Subject: Driverless forklift for our catalogue

We sell handling trucks from a catalogue to factories and warehouses. Several customers move pallets and stacks of sheet day and night and can't find drivers. We want to offer them a driverless counterbalance forklift, about 120 a year. A person must be able to take the seat and drive it by hand at any time.

It carries 3,500 kg at a load centre of 500 mm, measured from where the load bears, and lifts it 3,000 mm. Driverless, it travels at 2 m/s and stops within 2.5 m when loaded. The forks rise at 0.4 m/s. It works indoors on level floors with small unevenness, at 5 to 40 °C.

It may be 2.9 m long to the fork face and 1.65 m wide, and must turn within a radius of 3.0 m. It passes under doors of 2.9 m with its forks down, and stays under 4.6 m at full lift. Keep 75 mm clear under the truck, and its own mass under 6.5 t.

Our customers' batteries are 80 V, in trays of 1,028 x 711 x 784 mm that weigh 1,250 kg. They must come out without a crane, and charging must need no tools. Forks are ISO 2328 class 3B, 50 x 125 x 1,070 mm. The truck has to pass ISO 3691-4, and the driver's overhead protection ISO 6055.

We are steel fabricators with our own machine shop. Our foundry can't pour iron thicker than 60 mm, and our strongest structural steel yields at 355 MPa.

# The design

**What the load asks of the truck**

Load stops hold the load 100 mm ahead of the fork shanks, so its centre lies 1,030 mm ahead of the drive axle. The load moment is 3.5 t x 1.03 m = 3.6 t m. On a wheelbase of 1,715 mm it takes 2,100 kg off the rear axle. I want at least 1,100 kg left there for steering.

**Fitting it between door, aisle and battery**

| Question | Chosen | Rejected, and why |
|---|---|---|
| Battery | Long side across the truck | Along it: 317 mm more length makes 2,947 mm, over the limit |
| Mast | Two stages, 2,270 mm when lowered | One stage: rails over 3 m don't pass a 2.9 m door. Three: more rails and rollers for height that isn't needed |
| Traction | One motor and a differential | Two motors: three 270 mm inverters need 810 mm, and there are 740 between the weight blocks |
| Rear axle | Rocks 3° each way | Rigid: a wheel lifts on uneven floor |
| Counterweight | Iron tub filled with steel | Solid iron: far over 60 mm thick |
| Lift cylinders | Two, behind the rails | One in the middle: it stands in the driver's view |

**Weight without thick iron**

The tub has 55 mm walls and weighs about 770 kg. Some 620 kg of flame-cut plate fills it round the inverters. With its centre about 1.93 m behind the drive axle, it gives 1.39 x 1.93 = 2.7 t m. The battery adds 1.25 x 1.05 = 1.3 t m. Together they exceed the load moment; the rest of the truck balances the mast and gives the reserve.

**Mast and carriage**

- Lift: chains double the travel, so the cylinders push twice the load, 69 kN. Two 63 mm bores give 100 kN at 160 bar. The rest lifts carriage and inner mast.
- Rods: 45 mm thick, with 1,580 mm free at full lift. Euler's load is 167 kN, against 62 kN at the 200 bar relief.
- Speed: 6,234 mm² x 200 mm/s = 75 l/min, which at 160 bar is 20 kW. The pump motor gives 24 kW.
- Rollers: at full lift, inner and outer rollers are 462 mm apart. The payload puts 34.3 x 0.928 / 0.462 / 2 = 34 kN on each.
- Rails: that moment, 15.9 kN m a side, stresses the full 158.75 mm channel to 86 MPa. S355 yields at 355; flange bending under a roller, the window and fatigue must still be worked out.
- Tilt: 5° forward, 9° back. Upright, the payload alone needs 34.3 x 1.03 = 35 kN m, and two 80 mm cylinders give 49 at 160 bar and 62 at relief. At full lift, leaning 5° forward, a load centre 500 mm above the forks moves out to 1.31 m. That takes 45 kN m before the mast is added, against 48 at 160 bar and 59 at relief.

**Driving and stopping**

Two spur stages, 18:92 and 19:80, give 21.5:1. The motor's lasting 79 N m becomes 1,630 N m at the wheels. Rolling at 2 % resistance needs about 530 N m. The peak of 5,370 N m is for starting.

The 35 mm necks of the half shafts see 2.7 kN m each at that peak, or 320 MPa in shear, hence induction-hardened 42CrMo4. The axle tubes carry the wheels: 40 kN x 55 mm / 21,070 mm³ = 104 MPa at the inner bearing.

The 200 N m holding brake gives 14.9 kN at the tyres. A loaded 9.3 t truck slows at 1.6 m/s² and stops in 1.25 m, plus 0.6 m for 0.3 s of reaction. With a full load at full lift, its centre 3.56 m up, that takes 3.5 x 1.6 / 9.81 x 3.56 = 2.0 t m, all that the rear axle holds, and the truck's own mass adds to it. The controller must cut speed as the forks rise, for drivers too, so that a stop is over before the truck can tip; how far has to be worked out and tested.

**Steering in a narrow aisle**

A double-ended cylinder turns both wheels through short twin links, the inner one to 77° and the outer one to 55°. I estimate 1.2 kN m of scrub at each kingpin. At full lock that needs 38 kN, and the cylinder gives 40 kN at 140 bar. An angle sensor on each kingpin closes the loop. A hydrostatic unit under the hand wheel serves the driver.

**Seeing and being stopped**

The navigation lidar stands on the roof. Two scanners watch from the rear corners, and a third looks ahead between the mast rails. A sensor in each fork tip stops the truck when low forks block the third one's view. Any scanner or stop button drops the contactor, the inverters' enable and the hydraulic enable valve, and sets the brake.

**What each piece is made from**

At 120 a year, plate work and cheap tools beat dies.

| Pieces | Material | Process and what it asks |
|---|---|---|
| Frame, steer beam, mast plates | S355, S235 | Laser or plasma, bent, welded; critical bores made after welding |
| Mast rails | S355 | Rolled channel, sawn; a milled window lets the inner rollers in |
| Carriage bars | S355 | Sawn; fork lips milled in one with the bar |
| Overhead guard | S355 | Box tube, bent or mitred |
| Counterweight; its filling | Cast iron; S235 | Sand cast with cores; flame-cut |
| Gear case | Ductile iron | Two like halves, sand cast with 1.5° draft, bored |
| Gears, gear shafts, kingpins | 16MnCr5 | Turned, gears hobbed, hardened, ground |
| Knuckles, half shafts | 42CrMo4 | Turned; knuckle heads milled |
| Body covers | ABS, 3 mm | Thermoformed with at least 3° draft; vents routed |
| Column cover | PA12 | Powder printed, without a tool |

Forks, chains, rollers, cylinders, motors, brakes, valves, sensors, seat and wheels are bought.

**Cables, hoses and the battery's way out**

Inside the frame, all lines pass the battery on the left. On the right, the door opens, the side cover comes off and four bolts free the gate; then the battery, once unplugged, rolls out over the sill. The charging socket is behind the same door. Cabinet looms run inside the rear posts. With the mast leaning fully back, the hose on top of each tilt cylinder passes about 20 mm under the dash plate's edge; an edge 25 mm lower would touch it.

**Order of assembly and service**

1. Weld and coat the frame, then slide in the bench-built drive axle and shim it.
2. Pin the steer axle under the tail.
3. Fit pump and switchgear, hang the filled counterweight, and lower in the inverters.
4. Fit valves, tilt cylinders, floor, controls and hood.
5. Hang the mast on the axle tubes and pin the tilt cylinders to it.
6. Bolt on guard and cabinet, roll in the battery, and fit covers, doors and bumper.

The hood opens 32°. A floor hatch uncovers filter and valves.

**Check against the brief**

- 3,500 kg at 500 mm: to be tested. I estimate 1,163 kg left on the rear axle, a thin margin; if it weighs less, the counterweight must grow.
- Lift 3,000 mm: met, 2 x 1,500 mm of stroke. Fork speed 0.4 m/s: to be tested; the pump flow fits.
- 2 m/s and stopping in 2.5 m: to be tested; 1.85 m calculated.
- Length to the fork face: met, 2,630 of 2,900 mm over the rear bumper.
- Width: met, 1,460 of 1,650 mm.
- Turning radius: met, about 2.65 of 3.0 m at the bumper's corner.
- Door height: met, 2,595 of 2,900 mm. Full lift: met, about 4.19 of 4.6 m at the backrest with the mast leaning back.
- Clearance: 89 mm under the bumper's bolt heads as drawn, for 75. Not shown with tyres squashed and worn; work that out, and raise the bumper if need be.
- Mass: to be weighed. The planning figure is 5,360 kg, but adding up the pieces gives about 5,830; both are under 6.5 t.
- Driving by hand: met, with seat, hand wheel, pedals, fingertip levers and a key switch. The seat's restraint, which ISO 3691-1 asks for, isn't in the model yet and must be added.
- Battery: met, in a bay of 716 x 1,033 x 788 mm. Forks: met, 3B as asked. Exchange without a crane: met, but it takes tools. Charging without tools: met.
- Unevenness: met by the rocking axle, about 26 mm up or down at each rear wheel.
- 5 to 40 °C: to be tested. The side inlets total only 84 cm², so the fans won't reach their free flow: work out what the inverters need, and widen the inlets to suit.
- Day and night: not shown. A charge holds 80 V x 500 Ah = 40 kWh; how many hours that lasts has to be worked out, and spare batteries planned to suit.
- ISO 3691-4: not met until the seat's restraint and the controller's block on tilting and raising a load are added, and it is worked out how far the controller must cut speed as the forks rise; then to be tested, and with it whether the tip sensors stop the truck, and the controller blocks tilting and raising a load, reliably enough. ISO 6055: to be tested.

Trade-offs and weak spots:

- The rated load holds only with the mast upright. So the controller must block tilting forward past upright while a load is raised, and raising a load while the mast leans forward, for drivers too. The tilt, height and load sensors can tell it when, but the model lacks this block so far.
- Forks lower than 300 mm block the front scanner, so the truck then creeps at 0.3 m/s.
- Above about 560 mm of lift the inner mast enters the lidar's level view ahead; whether the truck still finds its way must be tested.
- With bare tips, low forks could run into someone whom the front scanner can't see. The fork maker builds a sensor into each tip that sees 0.2 m ahead; a stop from 0.3 m/s takes 0.12 m. A low load covers them, so the places where it is set down must be closed to people.
- Steering at full lock has little force to spare at working pressure: measure the scrub, and enlarge the cylinder if it is over the estimate. Tilting a full load back from 5° forward at full lift takes more than that pressure; the mast's share must be added, to show whether relief pressure suffices.

To the buyer: how far speed must fall as the forks rise isn't worked out, so the model that follows doesn't have that limit yet. Without it the truck could tip, so it holds up the release. The fork-tip sensors, and the controller's block on tilting forward and raising a load, once added, must pass their tests before it too, and the seat needs its restraint. Can your customers close the places where low loads are set down to people? Until you answer, that risk stays open.

design.py (build123d, millimetres) builds the pieces and their assembly, and ends with product, the parts list, where each made piece names the folder of its shop programs. Its other words: bodies: what moves as one, the first standing still; joins: how the copies of a body hold; joints: a tree, each at 0 in the pose drawn; stops: copies that meet at the end of a range; loops: pins that close a linkage; couples: gears, screws, belts and cables; rolls: how it runs on the floor; cables: drawn only; order: each copy with the way it comes from, and how far; show: about six seconds of the product at work; along: threaded on before the wire is fixed; carries: the load of its use; yearly: how many are made in a year; spec: the ratings, loads, sizes and flows of such a product; drives: what moves each axis; tools: tool points with their payload. Part 1 of 7:

FILE: design.py
"""Driverless 3.5 t counterbalance forklift. x forward, y left, z up; the origin is on the floor under the drive axle."""
from functools import cache
from math import acos, asin, atan2, cos, degrees, hypot, pi, radians, sin, sqrt, tan

from build123d import *


# Stock sheet and plate
T2, T3, T5, T6, T10, T13, T19, T25, T32, T38, T51, T152 = 1.9, 3.04, 4.76, 6.35, 9.53, 12.7, 19.05, 25.4, 31.75, 38.1, 50.8, 152.4
CLEAR = {3: 3.4, 4: 4.5, 5: 5.5, 6: 6.6, 8: 9, 10: 11, 12: 13.5, 16: 17.5, 20: 22, 24: 26}
PITCH = {3: 0.5, 4: 0.7, 5: 0.8, 6: 1, 8: 1.25, 10: 1.5, 12: 1.75, 16: 2, 20: 2.5, 24: 3}
LEAD_HOLE, GROMMET_HOLE, POST_HOLE, LOOM_HOLE = 14, 18, 32, 44  # for a unit's own gland, and for the grommets of a lead, a post and the cabinet's looms
POST_D, STAND_OFF = 15.875, 1  # round bar that takes a cover's screw, and holds the cover's rim this much further off
CLINCH_HOLE, PLUG_THREAD, PLUG_PITCH = 8.7, 14, 1.5  # for an M6 self-clinching nut, and for the oil plugs
SHELL, RIM_GAP = 3, 1.5  # wall of the thermoformed covers, and the gap under their rims
ADD, CUT = Mode.ADD, Mode.SUBTRACT
FORE, AFT, LEFT, RIGHT, UP, DOWN = (1, 0, 0), (-1, 0, 0), (0, 1, 0), (0, -1, 0), (0, 0, 1), (0, 0, -1)
SIDES = (-1, 1)  # copy 1 is on the right, copy 2 on the left


def pattern(way, points, frame=Location()):
    """Places for screws or holes: each with its z along way, out of the work."""
    return [frame * Plane(p, z_dir=way).location for p in points]


def outward(x, y, z):
    """A place on each side, y from the middle, with its z pointing outward."""
    return [Pos(x, s * y, z) * Rot(-90 * s, 0, 0) for s in SIDES]


def pair(y, t):
    """Places for a plate drawn from 0 to t in y, on each side, with its inner face y from the middle."""
    return [Pos(0, -y - t, 0), Pos(0, y, 0)]


def circle_of(count, d, z=0, first=0):
    return [Rot(0, 0, first + 360 * k / count) * Pos(d / 2, 0, z) for k in range(count)]


def on(frames, places):
    return [f * p for f in frames for p in places]


def swung(point, centre, angle):
    """A point of a plane turned about a centre, anticlockwise."""
    u, v, a = point[0] - centre[0], point[1] - centre[1], radians(angle)
    return centre[0] + u * cos(a) - v * sin(a), centre[1] + u * sin(a) + v * cos(a)


# Axes
AXLE_Z, REAR_Z, WHEELBASE = 289, 226, 1715
FRONT_TRACK, FRONT_WIDTH, REAR_WIDTH = 1100, 228, 194  # tyres 23x10-12 and 200/50-10
TILT_FORE, TILT_BACK = 5, 9
LIFT, LIFTED = 3000, 1000  # fork lift in all, and as it stands
ROCK, HOOD_SWING = 3, 32

# Frame
HALF, BELLY_Z, BELLY_HALF, INNER_HALF = 640, 112, 595, 553
SKIN_IN, BELLY_TOP = HALF - T5, BELLY_Z + T13
BELT_X, BELT_Z, BELT_SLOPE = -700, 500, 0.25  # the slanted line where the orange skin turns in
SKIN_R, BEVEL = 6, 24
FRONT_WALL_X, REAR_WALL_X, WEIGHT_X = -678, -1416, -1720
BAY = (REAR_WALL_X + T10, FRONT_WALL_X - T13)  # the battery's room between the bulkheads
REAR_WALL_TOP, DECK_Z, WEIGHT_PLATE_TOP = 860, 490, 1120
RAIL_Y, TAIL_HALF, TAIL_X = 400, 130, -1900
FENDER_R, FENDER_NOSE, FENDER_Y = 318, 102, 660
FENDER_OUT = FENDER_R + T13
DOOR_FRONT, DOOR_REAR, SILL_Z, SEAM = -693, -1448, 215, 3
ARCH = [(-1540, 245), (-1612, 400), (-1778, 482)]
STEP_Z, STEP_Y, KICK_Y = 524, 620, 500
HEEL_X, HEEL_Z = -612, 586  # the raised rear end of a step
FLOOR = [(FRONT_WALL_X + 5, 797), (-530, 797, 5), (-168, 868)]
TANK_X, TANK_HALF, TANK_TOP = (FRONT_WALL_X, -440), 300, 430  # 43 litres, against the front bulkhead
SUCTION_X, SUCTION_Z, SUCTION_D, SUCTION_Y = -520, 180, 50, 574  # a hose of 38 bore leaves low in the tank's left end, and runs aft beside the battery
SUCTION_PORT, PORT_LENGTH = Plane((SUCTION_X, TANK_HALF + T3, SUCTION_Z), z_dir=LEFT).location, 22
TANK_DRAIN = Plane((sum(TANK_X) / 2, 0, BELLY_Z), z_dir=DOWN).location
BATTERY, BATTERY_X, BATTERY_Z = (711, 1028, 784), sum(BAY) / 2, SILL_Z + 3  # the DIN 43536 A tray; it rolls out over the right sill with the door open and side cover and gate off
BATTERY_WALL_Y, BATTERY_WALL_TOP, SILL_H = 516.5, 780, 82.55
KEEPER_Z, KEEPER_W, KEEPER_Y = BATTERY_Z + BATTERY[2] + 4, 50.8, (400, 550)  # four keepers reach over the tray's rim and hold it down
TRACKS = [Pos(BATTERY_X + s * 250, 0, BELLY_TOP) for s in SIDES]
TRACK_SCREWS = [Pos(0, s * 390, 6) for s in SIDES]
GATE_Z, GATE_H = 415, 76.2
GATE_FEET = [Pos(x, -BATTERY_WALL_Y, GATE_Z) for x in (BAY[0], BAY[1] - T13)]
GATE_HOLES = [(-18.5, s * 56) for s in SIDES]
GATE_BOLTS = pattern(FORE, [(T13, *h) for h in GATE_HOLES], GATE_FEET[0]) + pattern(AFT, [(0, *h) for h in GATE_HOLES], GATE_FEET[1])
DUCT_Y = (523, 622)  # cables and hoses pass the battery on the left


def belt(x):
    return BELT_Z - BELT_SLOPE * (x - BELT_X)


DOOR_HINGE_Z, KNUCKLE_D, KNUCKLE_H, KNUCKLE_HEEL, KNUCKLE_FOOT = (315, 583), 14, 26, 12, 18
DOOR_SWING = 135 + degrees(asin(KNUCKLE_D / 2 / hypot(KNUCKLE_HEEL, KNUCKLE_HEEL)))  # there the open door meets its hinges' heels
LOCK_X, LOCK_Z, LOCK_HANDLE = -730, 383, (56, 22)
DOOR_LOCKS = [Plane((LOCK_X, s * HALF, LOCK_Z), x_dir=DOWN, z_dir=(0, s, 0)).location for s in SIDES]
LOCK_D, LOCK_FLATS, LOCK_COLLAR, LOCK_GRIP = 22, 20, 4, T5 + T10  # a quarter-turn latch, in the standard cut-out of 22.5 with flats of 20.2
CAM_REACH, CAM_BITE, CAM_T = 35, 8, 4  # its cam turns down behind the door's tab
CAM_SEATS = [p * Pos(0, 0, -LOCK_GRIP - CAM_T) * Rot(180, 0, 0) for p in DOOR_LOCKS]

# Counterweight
WEIGHT_TOP, WEIGHT_LOW, WEIGHT_REAR = 1060, 170, -2150
WEIGHT_PLAN = [(WEIGHT_X, HALF), (-2042, HALF, 90), (WEIGHT_REAR, 215, 700), (WEIGHT_REAR, -215, 700), (-2042, -HALF, 90), (WEIGHT_X, -HALF)]
SKIRT_HALF = [(-2090, 208, 640), (-2010, 522, 15), (-1978, 522, 15), (-1978, 572, 15), (-2059, 572, 20), (WEIGHT_REAR, 215, 700)]
WEIGHT_SKIRT = SKIRT_HALF + [(x, -y, r) for x, y, r in SKIRT_HALF[::-1]]
WEIGHT_NOTCH = [(-1690, 1090), (-1906, 1090), (-1786, 790, 40), (-1690, 756)]
NOTCH_Y = 592
# Iron is poured to 60 thick only, so the casting is an open tub of 770 kg, and 620 kg of solid steel plate fill it round the inverters
WEIGHT_WALL, WELL_HALF, WELL_BACK, TOW_BOSS_HALF = 55, 400, -2030, 92
WELL_FLOOR, FILLING_GAP, BLOCK_Y = DECK_Z + WEIGHT_WALL, 8, 370
SLAB_TOP, FILLING_X = WELL_FLOOR + T152, (-1992, WEIGHT_X - WEIGHT_WALL - FILLING_GAP)
SLAB_BOLTS = pattern(UP, [(x, s * 260, SLAB_TOP) for x in (-1830, -1960) for s in SIDES])  # their heads bear on the steel slab, and their threads are in the casting's floor
SOCKET_WAY = 48  # through the pad, for a socket on each of them
WEIGHT_EYES = pattern(UP, [(-1935, s * (BLOCK_Y + T152 / 2), WEIGHT_TOP) for s in SIDES])  # for M24 eye bolts, over the centre of mass
TOW_X, TOW_Z = -2105, 380
WEIGHT_BOLTS = pattern(FORE, [(WEIGHT_X + T19, s * 455, z) for s in SIDES for z in (590, 1000)])
WEIGHT_DRAINS = pattern(DOWN, [(-1870, s * 555, DECK_Z) for s in SIDES])
CORNER_SCREWS = outward(-1775, NOTCH_Y + T3, 950)
TOP_COVER_PLAN = [(WEIGHT_X - 2, 612, 16), (-2024, 612, 90), (-2126, 210, 700), (-2126, -210, 700), (-2024, -612, 90), (WEIGHT_X - 2, -612, 16)]
TOP_COVER_LIP, TOP_COVER_LEDGE, TOP_COVER_RIM, TOP_COVER_H = 14, 6, 58, 118
VENT_W, TOP_VENTS = 14, [((-2044, y), (-2010, y)) for y in range(-168, 169, 28)]  # the cooling air leaves here
TOP_POSTS = pattern(UP, [(-1850, s * (BLOCK_Y + T152 / 2), WEIGHT_TOP) for s in SIDES])

# Covers
COVER_Y, COVER_DEEP, COVER_RIM = 556, 66, 0.5
SIDE_COVER = [(-1712, belt(-1712) + 25, 14), (-692, belt(-692) + 25, 14), (-692, 1078, 30), (-778, 1128, 100), (-1320, 1184, 600), (-1712, 1188, 14)]
SIDE_COVER_SLOPES = [3.5, 8, 45, 58, 58, 3.5]
SIDE_RECESS = [(-1200, 985, 25), (-1180, 810, 150), (-1132, 722, 25), (-745, 632, 20), (-745, 935, 25)]
GILL, GILL_STEP = [(-1656, 1000, 9), (-1618, 884, 9), (-1582, 880, 9), (-1620, 998, 9)], (52, -10)
GILL_SLOTS = [[(x + k * GILL_STEP[0], z + k * GILL_STEP[1]) for x, z in ((-1632, 983), (-1605, 898))] for k in range(3)]  # the cooling air enters here
COVER_BRACKETS = [(BAY[1] - T13, 592, -1), (BAY[0], 815, 1)]  # x, z and the way that it faces; the front one stands on a spacer
BRACKET_LEG, BRACKET_W, BRACKET_HOLE = 93, 50, 83
BRACKET_PLACES = [Plane((x, s * (COVER_Y + COVER_DEEP - SHELL), z), x_dir=(0, -s, 0), z_dir=(way, 0, 0)).location for s in SIDES for x, z, way in COVER_BRACKETS]
BRACKET_HOLES = pattern(UP, [(BRACKET_HOLE, v, T3) for v in (-13, 13)])
FRONT_COVER_SCREWS, COVER_SCREWS = on(BRACKET_PLACES[::2], BRACKET_HOLES), on(BRACKET_PLACES[1::2], BRACKET_HOLES)
KICK_COVER, KICK_DEEP = [(-440, 527, 14), (-268, 527, 60), (-205, 582, 200), (-116, 630, 14), (-163, 862, 14), (-290, 838, 20), (-440, 605, 30)], 66
KICK_POST = (-215, 636)
DIMPLE_D, DIMPLE_DEEP = 46, 5  # round the screws of the kick covers and the top cover
HOOD_NOSE = -690
HOOD = [(-1598, 1180), (-1320, 1180, 5), (-775, 1126, 5), (HOOD_NOSE, 1075, 5), (HOOD_NOSE, KEEPER_Z + T19)]
CATCH_Y, LATCH_AT, LATCH_TRAVEL = 300, (FRONT_WALL_X + 15, 972), 16  # the hood's bolt
HOOD_HALF, HOOD_PIVOT, HOOD_RIB_Y, HINGE_Y = 552, (-1612, 1160), 332, 240
BEAM_TOP = WEIGHT_PLATE_TOP + T13
HINGE_BOLTS = pattern(UP, [(-1665, s * HINGE_Y + v, BEAM_TOP + T2 + 6) for s in SIDES for v in (-45, 0, 45)])
HOOD_SCREWS = pattern(UP, [(-1550, s * HINGE_Y + v, HOOD[0][1]) for s in SIDES for v in (-35, 35)])
STRUT_FOOT, STRUT_HEAD = (-1460, 760), (-1450, 1125)
STRUT_Y = HOOD_RIB_Y + T10
STRUT_LENGTH = hypot(STRUT_HEAD[0] - STRUT_FOOT[0], STRUT_HEAD[1] - STRUT_FOOT[1])
STRUT_TRAVEL = hypot(*(a - b for a, b in zip(swung(STRUT_HEAD, HOOD_PIVOT, HOOD_SWING), STRUT_FOOT))) - STRUT_LENGTH
STRUT = Pos(STRUT_FOOT[0], STRUT_Y + 15, STRUT_FOOT[1]) * Rot(0, 90 - degrees(atan2(STRUT_HEAD[1] - STRUT_FOOT[1], STRUT_HEAD[0] - STRUT_FOOT[0])), 0)
STRUT_SCREWS, STRUT_WASHER = pattern(LEFT, [(x, STRUT_Y + 22, z) for x, z in (STRUT_FOOT, STRUT_HEAD)]), 2.5
SEAT = Pos(HOOD[1][0], 0, HOOD[1][1]) * Rot(0, degrees(atan2(HOOD[1][1] - HOOD[2][1], HOOD[2][0] - HOOD[1][0])), 0)
SEAT_SCREWS = pattern(DOWN, [(x, s * 150, -T3) for x in (80, 400) for s in SIDES])
ARMREST_Y, SEAT_LEAD = -305, SEAT * Pos(100, -100, 0)
ARMREST_SCREWS = pattern(DOWN, [(x, ARMREST_Y, -T3) for x in (50, 150)])
HANDLE_AT, HANDLE_SPAN, HANDLE_H = (260, -500), 150, 46

# Overhead guard
PILLAR_OUT, PILLAR_W, PILLAR_WALL, PILLAR_CORNER = 545, 50.8, 6.35, 8
PILLAR_IN, PILLAR_Y = PILLAR_OUT - PILLAR_W, PILLAR_OUT - PILLAR_W / 2
BOW_DEEP, POST_DEEP, ROOF_Z = 57.15, 82.55, 2304
BOW = [(-78, 619), (-268, 1545, 1500), (-497, 2198, 250), (-1110, ROOF_Z, 2400), (-1597, ROOF_Z)]
BOW_LEAN = degrees(atan2(BOW[0][0] - BOW[1][0], BOW[1][1] - BOW[0][1]))
DASH = Pos(BOW[0][0], 0, BOW[0][1]) * Rot(0, -BOW_LEAN, 0)
DASH_BACK, DASH_TOP = -34.5, 665
DASH_FACE, DASH_BEAM_Z, DASH_SHIM = DASH_BACK + T5, 625, 2  # the beam stands behind the column's bracket
DASH_RIB_Y = PILLAR_IN - DASH_SHIM - T13
DASH_BOLTS = on([DASH], outward(0, PILLAR_OUT, 550))
POST_X, POST_KINK, POST_LEAN = WEIGHT_X + T19 + POST_DEEP / 2, 1448, 7.5
POST_FOOT = DECK_Z + T19
POST_LENGTH = (ROOF_Z - BOW_DEEP / 2 - POST_KINK) / cos(radians(POST_LEAN))
LEANING = Pos(POST_X, 0, POST_KINK) * Rot(0, POST_LEAN, 0)
POST_BOLTS = pattern(FORE, [(POST_X + POST_DEEP / 2, s * PILLAR_Y, z) for s in SIDES for z in (930, 1070)])
BOW_BOLTS, BOW_BLOCK_T, BOW_BLOCK_H = outward(-85, PILLAR_OUT + T13, 652), T32, 65
REAR_TUBE_X, FRONT_TUBE, FRONT_TUBE_LEAN = -1571, (-455, 2078), 22
ROOF_RODS = [(-1168, 2299), (-758, 2243)]
ROOF_BOLTS = [p for x, z in ROOF_RODS for p in outward(x, PILLAR_OUT, z)]
SLAT = [(REAR_TUBE_X + PILLAR_W / 2, ROOF_Z - 2), (-1110, ROOF_Z - 2, 2400), (-535, 2200, 170), FRONT_TUBE]  # welded to both cross tubes
SLATS, SLAT_PITCH, SLAT_H, SLAT_HOLE = 7, 124, 48, T25 + 0.4
GUSSET_BOLTS = [(-1414, 2251), (-1489, 2187)]
GUSSET_Y = PILLAR_OUT - PILLAR_CORNER - T13 - 1
ROOF_TOP = ROOF_Z + PILLAR_W / 2
PEDESTAL_X, PEDESTAL_HALF, PEDESTAL_TOP, LIDAR_X, LIDAR_GUARD_TOP = (-1700, -1497), 112, 2512, -1625, 2595  # as wide as the brake needs for its legs
LIDAR_SCREWS = pattern(DOWN, [(LIDAR_X - 15, s * 35, PEDESTAL_TOP - T3) for s in SIDES])
LIDAR_LEAD = Pos(LIDAR_X + 73, 0, PEDESTAL_TOP)
LOOM_INLET = Pos(POST_DEEP / 2, 0, 330) * Rot(0, 90, 0)  # on a lower post
LOOM_OUTLETS = {s: pattern((0, -s, 0), [(12, -s * PILLAR_W / 2, z) for z in (190, POST_LENGTH - 70)]) for s in SIDES}  # on the upper posts
MONITOR_X, MONITOR_Y, MONITOR_Z = -492, -315, (1545, 1860)
MONITOR_SCREWS = pattern(UP, [(MONITOR_X, MONITOR_Y, MONITOR_Z[1] + T6)]) + pattern(DOWN, [(MONITOR_X, MONITOR_Y, MONITOR_Z[0] - T6)])
SHIELD = [(-426, 1520), (-234, 1517), (-350, 1868), (-426, 1868)]
SHIELD_SCREWS = pattern(RIGHT, [(x, -PILLAR_OUT - T3, z) for x, z in ((-271, 1535), (-283, 1578), (-346, 1765), (-363, 1812))])
LAMP_ARM, LAMP_ARM_LENGTH = Plane((REAR_TUBE_X - PILLAR_W / 2, -330, ROOF_Z), x_dir=UP, z_dir=AFT).location, 100
BLUE_LAMPS = [Plane((-1296, s * PILLAR_OUT, ROOF_Z), x_dir=UP, z_dir=(0, s, 0)).location for s in SIDES] + [LAMP_ARM * Pos(0, 0, LAMP_ARM_LENGTH)]
CLIP_X, CLIP_EYE = -1486, (37, -3.5)
CABLE_CLIPS = [Plane((CLIP_X, s * PILLAR_OUT, ROOF_Z), x_dir=UP, z_dir=(0, s, 0)).location for s in SIDES]
TAIL_LAMPS = [Plane((REAR_TUBE_X - PILLAR_W / 2, s * 440, ROOF_Z), x_dir=UP, z_dir=AFT).location for s in SIDES]
HEAD_LAMPS = outward(-399, PILLAR_OUT, 1920)
HEAD_LAMP_HOLES = pattern(UP, [(-10, 28, 4), (10, -28, 4)])
STOP_BOXES = [p * Rot(0, 0, s * lean) for x, z, lean in ((-243, 1424, -BOW_LEAN), (-1644, 1570, POST_LEAN)) for s, p in zip(SIDES, outward(x, PILLAR_OUT, z))]
STOP_BOX_HOLES = pattern(UP, [(-13, 44, 6), (13, -44, 6)])

# Control cabinet, in its own frame on the leaning posts
CABINET = LEANING * Pos(-POST_DEEP / 2 + PILLAR_CORNER + 1, 0, 12)
CAB_DEEP, CAB_HIGH, CAB_HALF, CAB_R, CAP_DEEP = 236, 405, 440, 55, 42
CAB_BARS = (50, 345)
CAB_BOLTS = pattern(AFT, [(-T3, s * 390, z) for s in SIDES for z in CAB_BARS])
LID_SCREWS = pattern(UP, [(-20, y, CAB_HIGH) for y in (-280, 0, 280)]) + pattern(AFT, [(-CAB_DEEP, y, 20) for y in (-280, 0, 280)])
CAP_BRACKETS = [Plane((x, s * (CAB_HALF + CAP_DEEP - SHELL), T3), x_dir=(0, -s, 0), z_dir=UP).location for s in SIDES for x in (-75, -165)]
BEACON, ANTENNA = Pos(-128, -380, CAB_HIGH) * Rot(0, 0, -45), Pos(-62, -330, CAB_HIGH) * Rot(0, 0, 90)
SENSOR_ARM_Y, SENSOR_AT = 403, (-2058, 1450)
CAB_LOOMS, CAB_LEADS = pattern(FORE, [(0, s * 400, 182) for s in SIDES]), pattern(DOWN, [(-206, s * (SENSOR_ARM_Y - 23), 0) for s in SIDES])
SCREEN_AT, SCREEN_Z, TAPE_T = (-96, 258), CAP_DEEP - 2.65, 1.6
BOARD_SIZE, BOARD_T, BOARD_HOLES, STANDOFF_H = (160, 100), 1.6, [(u * 75, v * 45) for u in (-1, 0, 1) for v in SIDES], 8
BOARD_PLUGS = {"J1": (-71, -2), "J3": (71, -16), "J4": (38, 42), "J5": (71, 12), "J6": (-38, -42), "J7": (38, -42), "J8": (-38, 42)}
BOARD = Plane((-STANDOFF_H, 230, 200), x_dir=RIGHT, z_dir=AFT).location

# Bumper
BUMPER_OUT, BUMPER_SEAM, BUMPER_NOSE, BUMPER_REAR = 730, -1490, -410, -2200
BUMPER_BOLTS = pattern(DOWN, [(x, s * 565, BELLY_Z - T13) for s in SIDES for x in (-1340, -900, -470)])
BUMPER_LUG, BUMPER_LUG_X = (52, 30), -440
BUMPER_LUGS = [Pos(BUMPER_LUG_X, s * (HALF + BUMPER_LUG[1] / 2), BELLY_Z) for s in SIDES]
LUG_SCREWS = [Pos(s * 13, 0, T13) for s in SIDES]
BUMPER_POSTS = pattern(DOWN, [(-2102, s * 280, BELLY_Z - T13) for s in SIDES])
SCANNERS = [Pos(-2105, s * 630, BELLY_Z) * Rot(0, 0, 180 - s * 45) for s in SIDES]
SCANNER_SCREWS = pattern(DOWN, [(-25, s * 25, -T13) for s in SIDES])
FRONT_SCANNER = Pos(228, 82, BELLY_Z)  # low between the mast's rails, where it looks ahead under the raised forks
FRONT_SCANNER_SCREWS = [FRONT_SCANNER * Pos(0, 0, T13 - T6) * s for s in SCANNER_SCREWS]

# Cockpit
COWL = DASH * Pos(DASH_BACK, 0, 0) * Rot(0, -90, 0)
COWL_AT = COWL * Pos(0, 0, STAND_OFF)
COWL_PLAN, COWL_DEEP = [(410, -490, 45), (662, -490, 45), (662, 490, 45), (410, 490, 45)], 155  # its underside leaves 90 over the treadles' tips
COWL_POSTS = [Pos(585, s * 400, 0) for s in SIDES]
COLUMN_LEAN = 30
COLUMN = Pos(-500, 100, 1525) * Rot(0, -COLUMN_LEAN, 0)
COLUMN_FOOT, COLUMN_D = -385, 32
COLUMN_SCREWS = circle_of(4, 60, COLUMN_FOOT + T13, 45)
FOOTBOARD = Pos(FLOOR[1][0], 0, FLOOR[1][1]) * Rot(0, -degrees(atan2(FLOOR[2][1] - FLOOR[1][1], FLOOR[2][0] - FLOOR[1][0])), 0)
PEDALS = [FOOTBOARD * Pos(150, y, 0) for y in (-190, 20)]  # accelerator and brake
BRAKE_PORTS = [Pos(x, 60, 0) for x in (10, 40)]  # under the brake pedal's master cylinder
BEARER_X, BEARER_H = -640, 63.5
STRAPS, STRAP_W, STRAP_H, FLOOR_SEAM = (72, 228, 335), 38.1, 50.8, 63  # angles across the footboard, one behind the pedals, one ahead of them and one near the front end; behind the seam the floor is a hatch over oil filler, filter and valves
HATCH_SCREWS = pattern(UP, [(BEARER_X, s * 460, FLOOR[0][1]) for s in SIDES])
STRAP_HOLES = [Pos(0, s * 460, 0) for s in SIDES]
FLOOR_STRAPS = [FOOTBOARD * Pos(x, 0, 0) for x in STRAPS]
FLOOR_SCREWS = on(FLOOR_STRAPS, STRAP_HOLES)
BEARER_BOLTS, WIDE_WASHER = outward(BEARER_X, KICK_Y + T5, 750), (11, 34, 3)
TREAD_X, TREAD_Y = (-552, -290), (562, 622)
TREAD_SCREWS = pattern(UP, [(x, s * 590, STEP_Z + T5) for s in SIDES for x in (-535, -307)])

# Drive axle: z of its pieces runs along the axle
AXLE = Pos(0, 0, AXLE_Z) * Rot(-90, 0, 0)
AXLE_ENDS = outward(0, 0, AXLE_Z)
MODULE_1, PINION_1, WHEEL_1, MODULE_2, PINION_2, WHEEL_2, BACKLASH = 2, 18, 92, 3, 19, 80, 0.15
COUNTER_X = -MODULE_2 * (PINION_2 + WHEEL_2) / 2
INPUT_X = COUNTER_X - MODULE_1 * (PINION_1 + WHEEL_1) / 2
RATIO = WHEEL_1 / PINION_1 * WHEEL_2 / PINION_2
COUNTER = AXLE * Pos(COUNTER_X, 0, 0) * Rot(0, 0, 180)
INPUT = AXLE * Pos(INPUT_X, 0, 0) * Rot(0, 0, 180 / PINION_1)
CASE_R, CASE_TAIL_R, CASE_WALL, CASE_RIM, CASE_FLANGE, CASE_IN, CASE_OUT = 130, 81, 9, 30, 14, 75, 107
CASE_BOLT_OUT = 21
CASE_BOLTS = [swung((CASE_R + CASE_BOLT_OUT, 0), (0, 0), a) for a in (-90, -45, 0, 45, 90)] + [swung((INPUT_X + CASE_TAIL_R + CASE_BOLT_OUT, 0), (INPUT_X, 0), a) for a in (110, 180, 250)] + [(-140, s * 126) for s in SIDES]
CASE_DOWELS = [(-75, s * 139) for s in SIDES]
EAR_R, EAR_D, EAR_T, EAR_ANGLES = 138, 28, 28, (55, 130, -130, -55)  # motor and brake are screwed to a plate on the case from outside, by four ears
MOTOR_EARS, MOTOR_END = [swung((EAR_R, 0), (0, 0), a) for a in EAR_ANGLES], 362
MOTOR_FACE = CASE_OUT + T13
MOTOR_SCREWS, PLATE_SCREWS = [Pos(*ear, MOTOR_FACE + EAR_T) for ear in MOTOR_EARS], circle_of(4, 112, MOTOR_FACE, 45)
TUBE_D, TUBE_FLANGE_D, TUBE_FLANGE_T, TUBE_CIRCLE = 125, 254, 30, 216
TUBE_BOLTS = circle_of(10, TUBE_CIRCLE, CASE_OUT + TUBE_FLANGE_T, 18)
CROWN_BOLTS = circle_of(12, 166, 62)
CASE_PLUG = Rot(0, 0, 108) * Pos(TUBE_CIRCLE / 2, 0, CASE_OUT)  # on top in the right half, for filling, and underneath in the left one
SHOULDER, SLEEVE_END, SHIM_T = CASE_IN - 0.1, 102.5, 0.5  # the gear shafts have 0.2 of end float
AXLE_BOLTS = [Pos(u * 45, v * 78, RAIL_Y + T19 + 8) for u in SIDES for v in SIDES]
JOURNAL_D, JOURNAL_Y, NECK_D, BRAKE_PIPE_Z, BRAKE_R = 110, 215, 90, 412, 108.5
AXLE_FACE = RAIL_Y - T2  # a shim fills the gap to each rail
HUB_FACE, HUB_END, STUD_END, STUD_CIRCLE, WHEEL_PHASE = 608, 632, 648, 190, 23
FRONT_WHEELS = [p * Rot(0, 0, -s * WHEEL_PHASE) for s, p in zip(SIDES, AXLE_ENDS)]
FRONT_STUDS = circle_of(6, STUD_CIRCLE, STUD_END)
SHAFT_SCREWS = circle_of(8, 122, HUB_END + 10)
# Turned profiles: (radius, z) or (radius, z, chamfer)
INPUT_SPLINE, SPLINE_FROM, SPLINE_TO = (0.8, 29), 115, 137  # module and teeth, for the motor and for the brake
INPUT_NECK, INPUT_TIP = 10.5, INPUT_SPLINE[0] * (INPUT_SPLINE[1] + 2) / 2
INPUT_END = [(15, SHOULDER), (12.508, SHOULDER), (12.508, SLEEVE_END), (INPUT_NECK, SLEEVE_END), (INPUT_NECK, SPLINE_FROM), (INPUT_TIP, SPLINE_FROM), (INPUT_TIP, SPLINE_TO, 0.5)]
INPUT_SHAFT = [(0, -SPLINE_TO), *[(r, -z, *c) for r, z, *c in INPUT_END[::-1]], (15, -64), (20, -64), (20, -20), (15, -20), *INPUT_END, (10, SPLINE_TO), (10, 190, 1), (0, 190)]
COUNTERSHAFT = [(0, -92), (17.509, -92, 1), (17.509, -SHOULDER), (21.03, -SHOULDER, 1), (21.03, -22), (24, -22), (24, -12), (31.5, -12), (31.5, 56), (21, 56), (21, SHOULDER), (17.509, SHOULDER), (17.509, 92, 1), (0, 92)]
FIRST_WHEEL = [(21, -62, 1), (94, -62), (94, -22), (21, -22, 1)]
CROWN_WHEEL = [(70, -8, 1), (123, -8), (123, 52), (70, 52, 1)]
AXLE_TUBE = [(22.225, 107), (41, 107), (41, 98 + SHIM_T), (47.45, 98 + SHIM_T, 1), (47.45, 107), (TUBE_D / 2, 107), (TUBE_D / 2, JOURNAL_Y, 1), (JOURNAL_D / 2, JOURNAL_Y), (JOURNAL_D / 2, AXLE_FACE - T25, 1), (NECK_D / 2, AXLE_FACE - T25), (NECK_D / 2, 470, 1), (39, 470), (39, 495), (32.5, 495), (32.5, 607), (32, 607), (32, 629, 1.5), (22.225, 629)]
TUBE_FLANGE = [(TUBE_D / 2 + 0.1, CASE_OUT, 12), (TUBE_FLANGE_D / 2, CASE_OUT), (TUBE_FLANGE_D / 2, CASE_OUT + TUBE_FLANGE_T), (TUBE_D / 2 + 0.1, CASE_OUT + TUBE_FLANGE_T, 12)]  # bevelled for a weld right through
FRONT_SEAT = 99.94 / 2  # P7 for the 32013's cups
FRONT_HUB = [(FRONT_SEAT, 483, 1), (66, 483, 2), (66, HUB_FACE - 20), (116, HUB_FACE - 20, 1), (116, HUB_FACE, 1), (73, HUB_FACE), (73, HUB_END, 1), (FRONT_SEAT, HUB_END, 1), (FRONT_SEAT, 590), (46, 590), (46, 518), (FRONT_SEAT, 518)]
SHAFT_BAR, SHAFT_END, FLANGE_FACE, BOSS_FACE, SHAFT_CAP_D = 41.275, 655, 652, 663, 42
SHAFT_SPLINES, SHAFT_NECK = [(16, 50), (HUB_END, SHAFT_END)], 18  # in the side gear and in the drive flange
HALF_SHAFT = [(0, 16), (20, 16), (20, 50), (17.5, 50), (17.5, 50 + SHAFT_NECK), (SHAFT_BAR / 2, 50 + SHAFT_NECK), (SHAFT_BAR / 2, HUB_END - SHAFT_NECK), (17.5, HUB_END - SHAFT_NECK), (17.5, HUB_END), (20, HUB_END), (20, SHAFT_END, 0.5), (0, SHAFT_END)]
DRIVE_FLANGE = [(17.7, HUB_END, 0.5), (73, HUB_END), (73, FLANGE_FACE, 2), (32, FLANGE_FACE), (32, BOSS_FACE, 2), (SHAFT_CAP_D / 2, BOSS_FACE, 0.5), (SHAFT_CAP_D / 2, SHAFT_END), (17.7, SHAFT_END)]
SPLINE_TEETH = 38  # module 1

# Steer axle
KING_X, KING_Y, WHEEL_OFFSET = -WHEELBASE, 385, 109
ARM, LINK, ROD_BACK, ROD_STROKE, STEERED = 100, 78, 58, 94, -50


def rod_reach(turn):
    """How far inboard of its kingpin a link meets the rod, with the wheel turned in by turn."""
    x, y = swung((-ARM, 0), (0, 0), turn)
    return y + sqrt(LINK**2 - (x + ROD_BACK) ** 2)


def turn_for(reach):
    low, high = -60, 82
    for _ in range(50):
        low, high = ((low + high) / 2, high) if rod_reach((low + high) / 2) > reach else (low, (low + high) / 2)
    return low


ROD_HALF, ROD_SHIFT = KING_Y - rod_reach(0), rod_reach(STEERED) - rod_reach(0)
TURNS = (STEERED, -turn_for(rod_reach(0) - ROD_SHIFT))
KINGPINS = [Pos(KING_X, s * KING_Y, REAR_Z) for s in SIDES]
KNUCKLES = [k * Rot(0, 0, t) * Rot(-90 * s, 0, 0) for k, t, s in zip(KINGPINS, TURNS, SIDES)]
ARM_ENDS = [swung((KING_X - ARM, s * KING_Y), (KING_X, s * KING_Y), t) for s, t in zip(SIDES, TURNS)]
ROD_ENDS = [(KING_X - ROD_BACK, ROD_SHIFT + s * ROD_HALF) for s in SIDES]
LINKS = [Pos(*r, REAR_Z) * Rot(0, 0, degrees(atan2(a[1] - r[1], a[0] - r[0]))) for r, a in zip(ROD_ENDS, ARM_ENDS)]
BEAM_PLATE_Z, BOSS_END, BOSS_D, BOSS_H, NEEDLE_W = (146, 290), (-81, 92), 76, 35, 20
BOSSES = on(KINGPINS, [Pos(0, 0, BOSS_END[0]), Pos(0, 0, BOSS_END[1]) * Rot(180, 0, 0)])
ANGLE_SENSOR_SCREWS = [Pos(s * 28, 0, 4) for s in SIDES]
KINGPIN_CAPS, BEAM_EYE_D = [b * Rot(180, 0, 0) for b in BOSSES[::2]], 104
STEER_BORE, STEER_ROD, STEER_HALF = 85, 60, 165
BEAM_PLAN = [(45, 150), (21, 305), (20, KING_Y), (-30, KING_Y), (-30, 355), (-58, 300), (-110, 200)]
ROCK_Z, SADDLE_X, SADDLE_HALF = 365, (KING_X - 100, KING_X + 20), 120
SADDLE_TOP = ROCK_Z + (DECK_Z - T19 - ROCK_Z - SADDLE_HALF * sin(radians(ROCK))) / cos(radians(ROCK))
PIVOT_X, PIVOT_LENGTH = KING_X - 105, 149
HANGER_X = (PIVOT_X - 0.5 - T25, PIVOT_X + PIVOT_LENGTH + 0.5)
STEER_FOOT_Y = 137
STEER_BOLTS = pattern(FORE, [(KING_X - 4 + T19, s * STEER_FOOT_Y, REAR_Z + v * 28) for s in SIDES for v in SIDES])
REAR_STUDS = circle_of(6, 130, 178)
PIN_D, FLAG_REACH = 35, 45
NEEDLE_SEAT, REAR_SEAT, KINGPIN_R = 41.98 / 2, 67.94 / 2, 34.99 / 2  # N6 and h6 for the HK 3520, and tight for the 32008's cups
NEEDLE_CUP = 42.02  # a drawn cup is sold oversize, and takes its size from the seat
KINGPIN_BOSS = [(NEEDLE_SEAT, 0, 0.5), (BOSS_D / 2, 0, 1), (BOSS_D / 2, BOSS_H, 1), (NEEDLE_SEAT, BOSS_H, 0.5)]
PIVOT_TUBE = [(21, 0, 1), (BOSS_D / 2, 0, 1), (BOSS_D / 2, PIVOT_LENGTH, 1), (21, PIVOT_LENGTH, 1), (21, PIVOT_LENGTH - 30), (19.05, PIVOT_LENGTH - 30), (19.05, 30), (21, 30)]
HEAD_W, HEAD_H, HEAD_FACE, HEAD_BORE = 63.5, 90, 45, 35.02  # the knuckle's head, round the kingpin
KINGPIN_TOP, DIMPLE = 82, 4
KINGPIN = [(0, BOSS_END[0] + 0.5), (KINGPIN_R, BOSS_END[0] + 0.5, 1), (KINGPIN_R, KINGPIN_TOP, 1), (0, KINGPIN_TOP)]
SPINDLE = [(0, HEAD_FACE), (29, HEAD_FACE), (25, HEAD_FACE + 4), (25, 60), (20, 60), (20, 139), (18, 139), (18, 160, 1.5), (0, 160)]
REAR_HUB = [(REAR_SEAT, 50, 1), (44, 50, 1), (44, 128), (84, 128, 1), (84, 146, 1), (44, 146), (44, 158, 1), (REAR_SEAT, 158, 1), (REAR_SEAT, 125), (31, 125), (31, 79), (REAR_SEAT, 79)]
LINK_HALF = T19 / 2 + 0.4 + T10  # over the two plates of a link
LINK_PIN, SPRING_PIN_AT = [(0, -28), (10.015, -28, 1), (10.015, LINK_HALF), (13, LINK_HALF), (13, LINK_HALF + 4, 1), (0, LINK_HALF + 4)], Pos(0, 15, -22) * Rot(-90, 0, 0)
LINK_NIPPLE, GREASE_WAY, ARM_BUSH_D = Pos(0, 0, LINK_HALF + 4), (2.5, 3), 23


def plain_pin(length):
    return [(0, -length), (PIN_D / 2 - 0.05, -length, 2), (PIN_D / 2 - 0.05, T6 + 4, 1), (0, T6 + 4)]


TILT_PIN, ROCK_PIN = plain_pin(90), plain_pin(PIVOT_LENGTH + 2 * T25 + 4)
ROCK_PIN_AT = Plane((HANGER_X[1] + T25, 0, ROCK_Z), x_dir=UP, z_dir=FORE).location

# Mast
RAIL_DEEP, RAIL_WIDE, RAIL_WALL = 158.75, 63.5, 19.05
OUTER_X, OUTER_Y, OUTER_Z = 160, 375, (130, 2240)
INNER_X, INNER_Y, INNER_Z = 168, 305, (630, 2770)
ROLLER_D, TOP_ROLLER_D, TOP_ROLLER = 120, 95, (250.6, 2172)
LIP_X, LIP_FOOT = TOP_ROLLER[0] - TOP_ROLLER_D / 2 - 0.1 - T19, 1030
RAIL_WINDOW_Z, RAIL_WINDOW_H, RAIL_WINDOW_R = 2055, 150, 25  # in the outer rails' front flanges, above the inner mast's rollers at full lift: they go in here
RAM_X, RAM_Y, RAM_FOOT, RAM_TOP, RAM_HEAD, RAM_ROD = 102, 330, 165, 1880, 2460, 1760
RAM_BORE, RAM_D, RAM_PORT, SEAT_HALF = 63, 73, 16, 53  # the oil enters under the piston, so far above the foot
CLAMP_Z, CLAMP_LEG, U_BOLT_LEG = 1795, RAM_D / 2 + 5, 62
MAST_BACK, STRAP_R = 5, 40
LOW_STRAP, STRAP_EYE = [(-40, 816), (150, 816), (150, 922), (58, 928), (-40, 928)], (98, 136, 832, 882, 19)
HIGH_STRAP = [(-40, 1871), (58, 1871), (273, 1817), (273, 1895), (202, 1917), (202, 1932), (58, 1975), (-40, 1975)]
STRAP_WINDOW = [(206, 1853, 5), (256, 1840, 5), (256, 1882, 5), (206, 1897, 5)]
MAST_GUSSET = [(16, 2202), (32, 2125, 25), (173, 2091, 200), (300, 2022, 14), (302, 2112), (138, 2202)]
ANCHOR_Z, TIE_TOP = 1852, 2729
ANCHOR_TOP = ANCHOR_Z + T38
ANCHOR_STUD, ANCHOR_HEAD = (-60, 40), 100  # from the plate's top: each anchor's nuts can take up 30 of a chain's stretch
HANGER_Y, CAP_BOLT_X = JOURNAL_Y + 3.3, 85
FOOT_X, FOOT_HALF, FOOT_TOP = OUTER_X - T19, OUTER_Y - 8, 505  # the foot tie's back, its half width and its top
FOOT_BEAM_X, FOOT_BEAM_HALF, FOOT_BEAM_Z = (0, 260), RAIL_Y - 4, 456  # the beam lies just over the gear case
HEAD_BACK, BRACKET_Y, HEAD_WEB_H = 70, 264, 150  # the ram brackets' rear edges and inner faces, and the web between them
HEAD_WEB_X, WIRE_X = HEAD_BACK + 2, 102
RELIEF_D = 6  # where a cut plate's inside corner takes a rail's edge
CAP_BOLTS = pattern(DOWN, [(u * CAP_BOLT_X, s * (HANGER_Y + T38 / 2), AXLE_Z - 35) for s in SIDES for u in SIDES])
TILT_BASE, TILT_EYE, TILT_Y, EAR_Y = (-400, 618), (224, 758), 438, 457


def tilt_length(forward):
    return hypot(*(a - b for a, b in zip(swung(TILT_EYE, (0, AXLE_Z), -forward), TILT_BASE)))


TILT_LENGTH = tilt_length(0)
TILT_OUT, TILT_IN = tilt_length(TILT_FORE) - TILT_LENGTH, TILT_LENGTH - tilt_length(-TILT_BACK)
TILT_SLOPE = degrees(atan2(TILT_EYE[1] - TILT_BASE[1], TILT_EYE[0] - TILT_BASE[0]))
TILT_CYLINDERS = [Pos(TILT_BASE[0], s * TILT_Y, TILT_BASE[1]) * Rot(0, 90 - TILT_SLOPE, 0) for s in SIDES]
CHAIN_Y, SHEAVE_AT, SHEAVE_R, SHEAVE_W = 150, (165, 2620), 60, 46
CHEEK_Y = (CHAIN_Y - SHEAVE_W / 2 - 0.3 - T13, CHAIN_Y + SHEAVE_W / 2 + 0.3)
BASE_PINS = [Plane((TILT_BASE[0], s * RAIL_Y, TILT_BASE[1]), x_dir=AFT, z_dir=(0, -s, 0)).location for s in SIDES]
EYE_PINS = [Plane((TILT_EYE[0], s * (EAR_Y + T19), TILT_EYE[1]), x_dir=(1, 0, -0.6), z_dir=(0, s, 0)).location for s in SIDES]
SHEAVE_PINS = [Plane((SHEAVE_AT[0], s * CHEEK_Y[0], SHEAVE_AT[1]), x_dir=UP, z_dir=(0, -s, 0)).location for s in SIDES]
FLAG_BOLT = [Pos(FLAG_REACH, 0, T6)]
SHEAVE_SEAT = 71.97 / 2  # N7 for its bearing
GROOVE, PULLEY_Y = 16.5, -195  # half the groove for a BL 644 chain; the carriage's cable has a pulley of its own
SHEAVE = [(SHEAVE_SEAT, -20, 1), (66, -20, 1), (66, -GROOVE), (50, -GROOVE), (50, GROOVE), (66, GROOVE), (66, 20, 1), (SHEAVE_SEAT, 20, 1)]
STUB_COLLAR = 8
ROLLER_STUB = [(0, 0), (26, 0, 3), (26, STUB_COLLAR), (20, STUB_COLLAR), (20, 41, 1), (0, 41)]
PIN_SEAT, PIN_JOURNAL, PIN_SHOULDER, PIN_FILLET = 48, 45, -25, 2  # a top roller's pin goes through the rail's web, and is welded on both sides of it
ROLLER_PIN = [(0, -53), (PIN_JOURNAL / 2, -53, 1), (PIN_JOURNAL / 2, PIN_SHOULDER), (31, PIN_SHOULDER), (31, -RAIL_WALL), (PIN_SEAT / 2 - 0.1, -RAIL_WALL), (PIN_SEAT / 2 - 0.1, 8, 1), (0, 8)]
TOP_ROLLER_PINS = outward(TOP_ROLLER[0], OUTER_Y, TOP_ROLLER[1])
MAST_STUBS = outward(OUTER_X + RAIL_DEEP / 2, INNER_Y, INNER_Z[0] + 80)
INCLINOMETER = Plane((275, -OUTER_Y, 1735), x_dir=UP, z_dir=RIGHT).location

# Carriage: ISO 2328 class 3B, forks 50 x 125 x 1070
FORK_Z, FORK_T, FORK_W, FORK_L, FORK_Y = LIFTED + 10, 50, 125, 1070, 337.5
BAR_FACE, BAR_T, BAR_H, BAR_HALF, LIP_H = 380, 44.45, 107.95, 560, 19.05
LIP_T, LIP_FLANK, NOTCH_W, NOTCH_DEEP, REMOVAL_GAP = 21.5, tan(radians(20)), 19, 12, 140  # the class 3 lip, its notches for the lock pins, and the gap where a fork comes off
BAR_SECTION = [(0, -BAR_H / 2), (0, BAR_H / 2 + LIP_H), (-LIP_T, BAR_H / 2 + LIP_H), (-LIP_T - LIP_H * LIP_FLANK, BAR_H / 2), (-BAR_T, BAR_H / 2), (-BAR_T, -BAR_H / 2)]  # the lip is one with the bar
NOTCHES, HOOK_PLAY = [k * FORK_Y / 3 for k in range(-4, 5)], (0.5, 0.8)  # a fork's hooks have this play behind the lips, and under the lower one
BAR_LOW, BAR_HIGH = FORK_Z + 203, FORK_Z + 203 + 508
BAR_Z = (BAR_LOW + LIP_H + BAR_H / 2, BAR_HIGH - LIP_H - BAR_H / 2)
LOWER_BAR, UPPER_BAR = Pos(BAR_FACE, 0, BAR_Z[0]) * Rot(180, 0, 0), Pos(BAR_FACE, 0, BAR_Z[1])
CHEEK_OUT, CARRIAGE_ROLLERS = 235, (1250, 1660)
CARRIAGE_STUBS = [p for z in CARRIAGE_ROLLERS for p in outward(INNER_X + RAIL_DEEP / 2, CHEEK_OUT, z)]
CARRIAGE_TOP, CHAIN_BAR_Z = BAR_HIGH - LIP_H, 1330  # at full lift the cheeks stay 27 under the head tie
CARRIAGE_STOPS = [p * Rot(180, 0, 0) for p in outward(INNER_X + RAIL_DEEP / 2, INNER_Y - RAIL_WALL, INNER_Z[0] + T38 / 2)]  # 22 under the lowered carriage's rollers
STOP_BOLTS = [Pos(s * 35, 0, T38) for s in SIDES]
BACKREST_TOP, BACKREST_MID, BACKREST_BARS = 2172, 1880, [140 * k for k in range(-3, 4)]  # every opening is under 150 one way, to ISO 3691-1
BACKREST_BOLTS = [p for z in (BAR_Z[0] - 28, BAR_Z[0] + 10, BAR_Z[1] - 10, BAR_Z[1] + 28) for p in outward(BAR_FACE - BAR_T / 2, BAR_HALF + T10, z)]
FORKS = [Pos(BAR_FACE, s * FORK_Y, FORK_Z) for s in SIDES]
TIP_BORE, TIP_RECESS = (8, 52), 2  # diameter and depth for the sensor in a fork's tip, which stands a little behind the tip's face
TIP_AT = Plane((FORK_T + FORK_L, 0, FORK_T - 7), z_dir=FORE).location
LOAD_STOP_DEEP, LOAD_STOP_Z = 100, (FORK_T + 8, 758)
LOAD_STOP_SCREWS = [p for z in (250, 620) for p in outward(FORK_T / 2, FORK_W / 2 + T5, z)]
CHAIN_ANCHORS = [Pos(x, s * CHAIN_Y, z) for x, z in ((SHEAVE_AT[0] - SHEAVE_R, ANCHOR_TOP), (SHEAVE_AT[0] + SHEAVE_R, CHAIN_BAR_Z + T25)) for s in SIDES]


# Bought units on feet: length, width, height, and where they stand
def wall(x, y, z, way):
    return Plane((x, y, z), x_dir=UP, z_dir=way).location


FOOT_T = 5
SHELF_Z, SHELF_HALF, FAN, FAN_T = 780, 335, 120, 38
INVERTER, INVERTER_FINS, INVERTERS = (230, 270, 235), 110, [Pos(-1883, s * 170, SHELF_Z) for s in SIDES]
STUD_PITCH = 46
INVERTER_FEET = [Pos(u * (INVERTER[0] / 2 + 9), v * 100, FOOT_T) for u in SIDES for v in SIDES]

FANS, FAN_SCREWS = [wall(WEIGHT_X, s * 170, SHELF_Z + 67, AFT) for s in SIDES], [Pos(u * 52.5, v * 52.5, FAN_T) for u in SIDES for v in SIDES]
CONTACTOR, CONTACTOR_AT = (90, 70, 95), wall(WEIGHT_X + T19, -130, 1000, FORE)
FUSE, FUSE_AT = (90, 40, 45), wall(WEIGHT_X + T19, -240, 1000, FORE)
CONTROL_FUSE, CONTROL_FUSE_AT = (50, 24, 30), wall(WEIGHT_X + T19, 0, 1010, FORE)
PLUG, PLUG_AT = (130, 85, 50), wall(WEIGHT_X + T19, -350, 990, FORE)
CONVERTER, CONVERTER_AT = (130, 190, 70), wall(WEIGHT_X + T19, 150, 1000, FORE)
SWITCHGEAR = ((CONTACTOR, CONTACTOR_AT), (FUSE, FUSE_AT), (CONTROL_FUSE, CONTROL_FUSE_AT), (PLUG, PLUG_AT), (CONVERTER, CONVERTER_AT))
JUNCTION, JUNCTIONS = (90, 120, 45), [wall(WEIGHT_X + T19, -300, 830, FORE), wall(FRONT_WALL_X, -230, 660, FORE)]
COMPUTER, COMPUTER_AT = (150, 220, 75), wall(-T3, -230, 200, AFT)
SAFETY, SAFETY_AT = (100, 110, 115), wall(-T3, -30, 200, AFT)
SWITCH, SWITCH_AT = (110, 45, 90), wall(-T3, 80, 200, AFT)
WIRE_ENCODER, WIRE_ENCODER_AT = (90, 80, 90), Pos(70, 0, ANCHOR_TOP) * Rot(0, 0, 90)
TILT_SENSOR, LOAD_SENSOR, ISOLATOR, PEDAL_FOOT, FILTER = (40, 45, 25), (30, 30, 32), (70, 60, 30), (70, 60, 14), (100, 100, 8)
LOAD_SENSOR_AT = Pos(BAR_FACE - BAR_T / 2, 0, BAR_Z[0] + BAR_H / 2) * Rot(0, 0, 90)
HORN, HORN_AT = (80, 80, 45), wall(FRONT_WALL_X, -345, 660, FORE)
LATCH, LATCH_PLACE = (30, 60, 28), wall(FRONT_WALL_X, CATCH_Y + 42, LATCH_AT[1], FORE)
ISOLATOR_AT = Pos(-595, -380, FLOOR[0][1]) * Rot(0, 0, 90)
FILTER_AT, BREATHER_AT = Pos(-555, 170, TANK_TOP + T19), Pos(-555, -170, TANK_TOP)
VALVE_AT = wall(FRONT_WALL_X, 60, 640, FORE)
VALVE_SCREWS = [Pos(u * 35, v * 110, 80) for u in SIDES for v in SIDES]
PUMP_AT = Pos(-1560, -60, POST_FOOT)
PUMP_BOLTS = pattern(UP, [(u * 105, v * 200, 12) for u in SIDES for v in SIDES])


def feet(size):
    """The two screws of a unit on feet."""
    return [Pos(s * (size[0] / 2 + 9), 0, FOOT_T) for s in SIDES]


# ---------------------------------------------------------------- features
def outline(points, plane=Plane.XY):
    """A sketch through (u, v) or (u, v, corner radius)."""
    corners, count = [], len(points)
    for k, p in enumerate(points):
        here = Vector(p[0], p[1])
        if len(p) < 3 or not p[2]:
            corners.append((here, None, here))
            continue
        back, ahead = ((Vector(*points[j % count][:2]) - here).normalized() for j in (k - 1, k + 1))
        half = radians(back.get_angle(ahead)) / 2
        reach = p[2] / tan(half)
        corners.append((here + back * reach, here + (back + ahead).normalized() * (p[2] / sin(half) - p[2]), here + ahead * reach))
    edges = []
    for k, (start, middle, end) in enumerate(corners):
        if middle is not None:
            edges.append(Edge.make_three_point_arc(start, middle, end))
        if (corners[(k + 1) % count][0] - end).length > 1e-6:
            edges.append(Edge.make_line(end, corners[(k + 1) % count][0]))
    return plane * Face(Wire(edges))


def rectangle(u0, u1, v0, v1, r=0):
    return [(u0, v0, r), (u1, v0, r), (u1, v1, r), (u0, v1, r)]


def both_halves(points):
    """An outline that is symmetric in its first coordinate, from its positive half."""
    return points + [(-p[0], *p[1:]) for p in points[::-1]]


def slab(axis, start, end, points, mode=ADD):
    """Extrudes an outline along an axis: points are (y, z) for x, (x, z) for y and (x, y) for z."""
    plane = {"x": Plane.YZ.offset(start), "y": Plane.XZ.offset(-start), "z": Plane.XY.offset(start)}[axis]
    extrude(outline(points, plane), amount=end - start, dir={"x": FORE, "y": LEFT, "z": UP}[axis], mode=mode)


def block(x0, x1, y0, y1, z0, z1, r=0, mode=ADD):
    slab("z", z0, z1, rectangle(x0, x1, y0, y1, r), mode)


def cushion(x0, x1, y0, y1, z0, z1, r, place=Location()):
    """A box with all its edges rounded."""
    box = Solid.make_box(x1 - x0, y1 - y0, z1 - z0, Plane((x0, y0, z0)))
    add(place * box.fillet(r, box.edges()))


def round_bar(start, end, d, mode=ADD):
    way = Vector(end) - Vector(start)
    add(Solid.make_cylinder(d / 2, way.length, Plane(start, z_dir=way)), mode=mode)


def holes(places, d, depth):
    """Holes from each place down its z."""
    with Locations(*places):
        Cylinder(d / 2, depth, align=(Align.CENTER, Align.CENTER, Align.MAX), mode=CUT)


def blind_taps(places, d, under, depth):
    """Blind threads that begin under each place: tapped depth deep, drilled three pitches further."""
    core, bottom = (d - PITCH[d]) / 2, depth + 3 * PITCH[d]
    cutter = Solid.revolve(outline([(0, 1), (d / 2, 1), (d / 2, -depth), (core, -depth), (core, -bottom), (0, -bottom - 0.6 * core)], Plane.XZ), 360, Axis.Z)
    add([p * Pos(0, 0, -under) * cutter for p in places], mode=CUT)


def cross_holes(points, d):
    """Holes through a plate that lies across y, at (x, z)."""
    holes(pattern(LEFT, [(x, 700, z) for x, z in points]), d, 1400)


def spots(places):
    """(x, z) of the places, each once."""
    return sorted({(round(p.position.X, 3), round(p.position.Z, 3)) for p in places})


def chamfered(profile):
    """A turned profile with its chamfers worked out."""
    points = []
    for k, p in enumerate(profile):
        for other in (profile[k - 1], profile[(k + 1) % len(profile)]) if len(p) > 2 else ():
            share = p[2] / hypot(other[0] - p[0], other[1] - p[1])
            points.append((p[0] + (other[0] - p[0]) * share, p[1] + (other[1] - p[1]) * share))
        if len(p) == 2:
            points.append(p)
    return points


def turned(profile, mode=ADD, axis="z"):
    plane, about = {"z": (Plane.XZ, Axis.Z), "y": (Plane.XY, Axis.Y)}[axis]
    revolve(outline(chamfered(profile), plane), about, mode=mode)


def ring(bore, outside, z0, z1):
    turned([(bore / 2, z0), (outside / 2, z0), (outside / 2, z1), (bore / 2, z1)])


def shifted(a, b, c, first, second):
    """The corner b when a-b moves to its left by first, and b-c by second."""
    u, v = (Vector(*b[:2]) - Vector(*a[:2])).normalized(), (Vector(*c[:2]) - Vector(*b[:2])).normalized()
    along = (first * u.dot(v) - second) / u.cross(v).Z
    return b[0] - u.Y * first + u.X * along, b[1] + u.X * first + u.Y * along
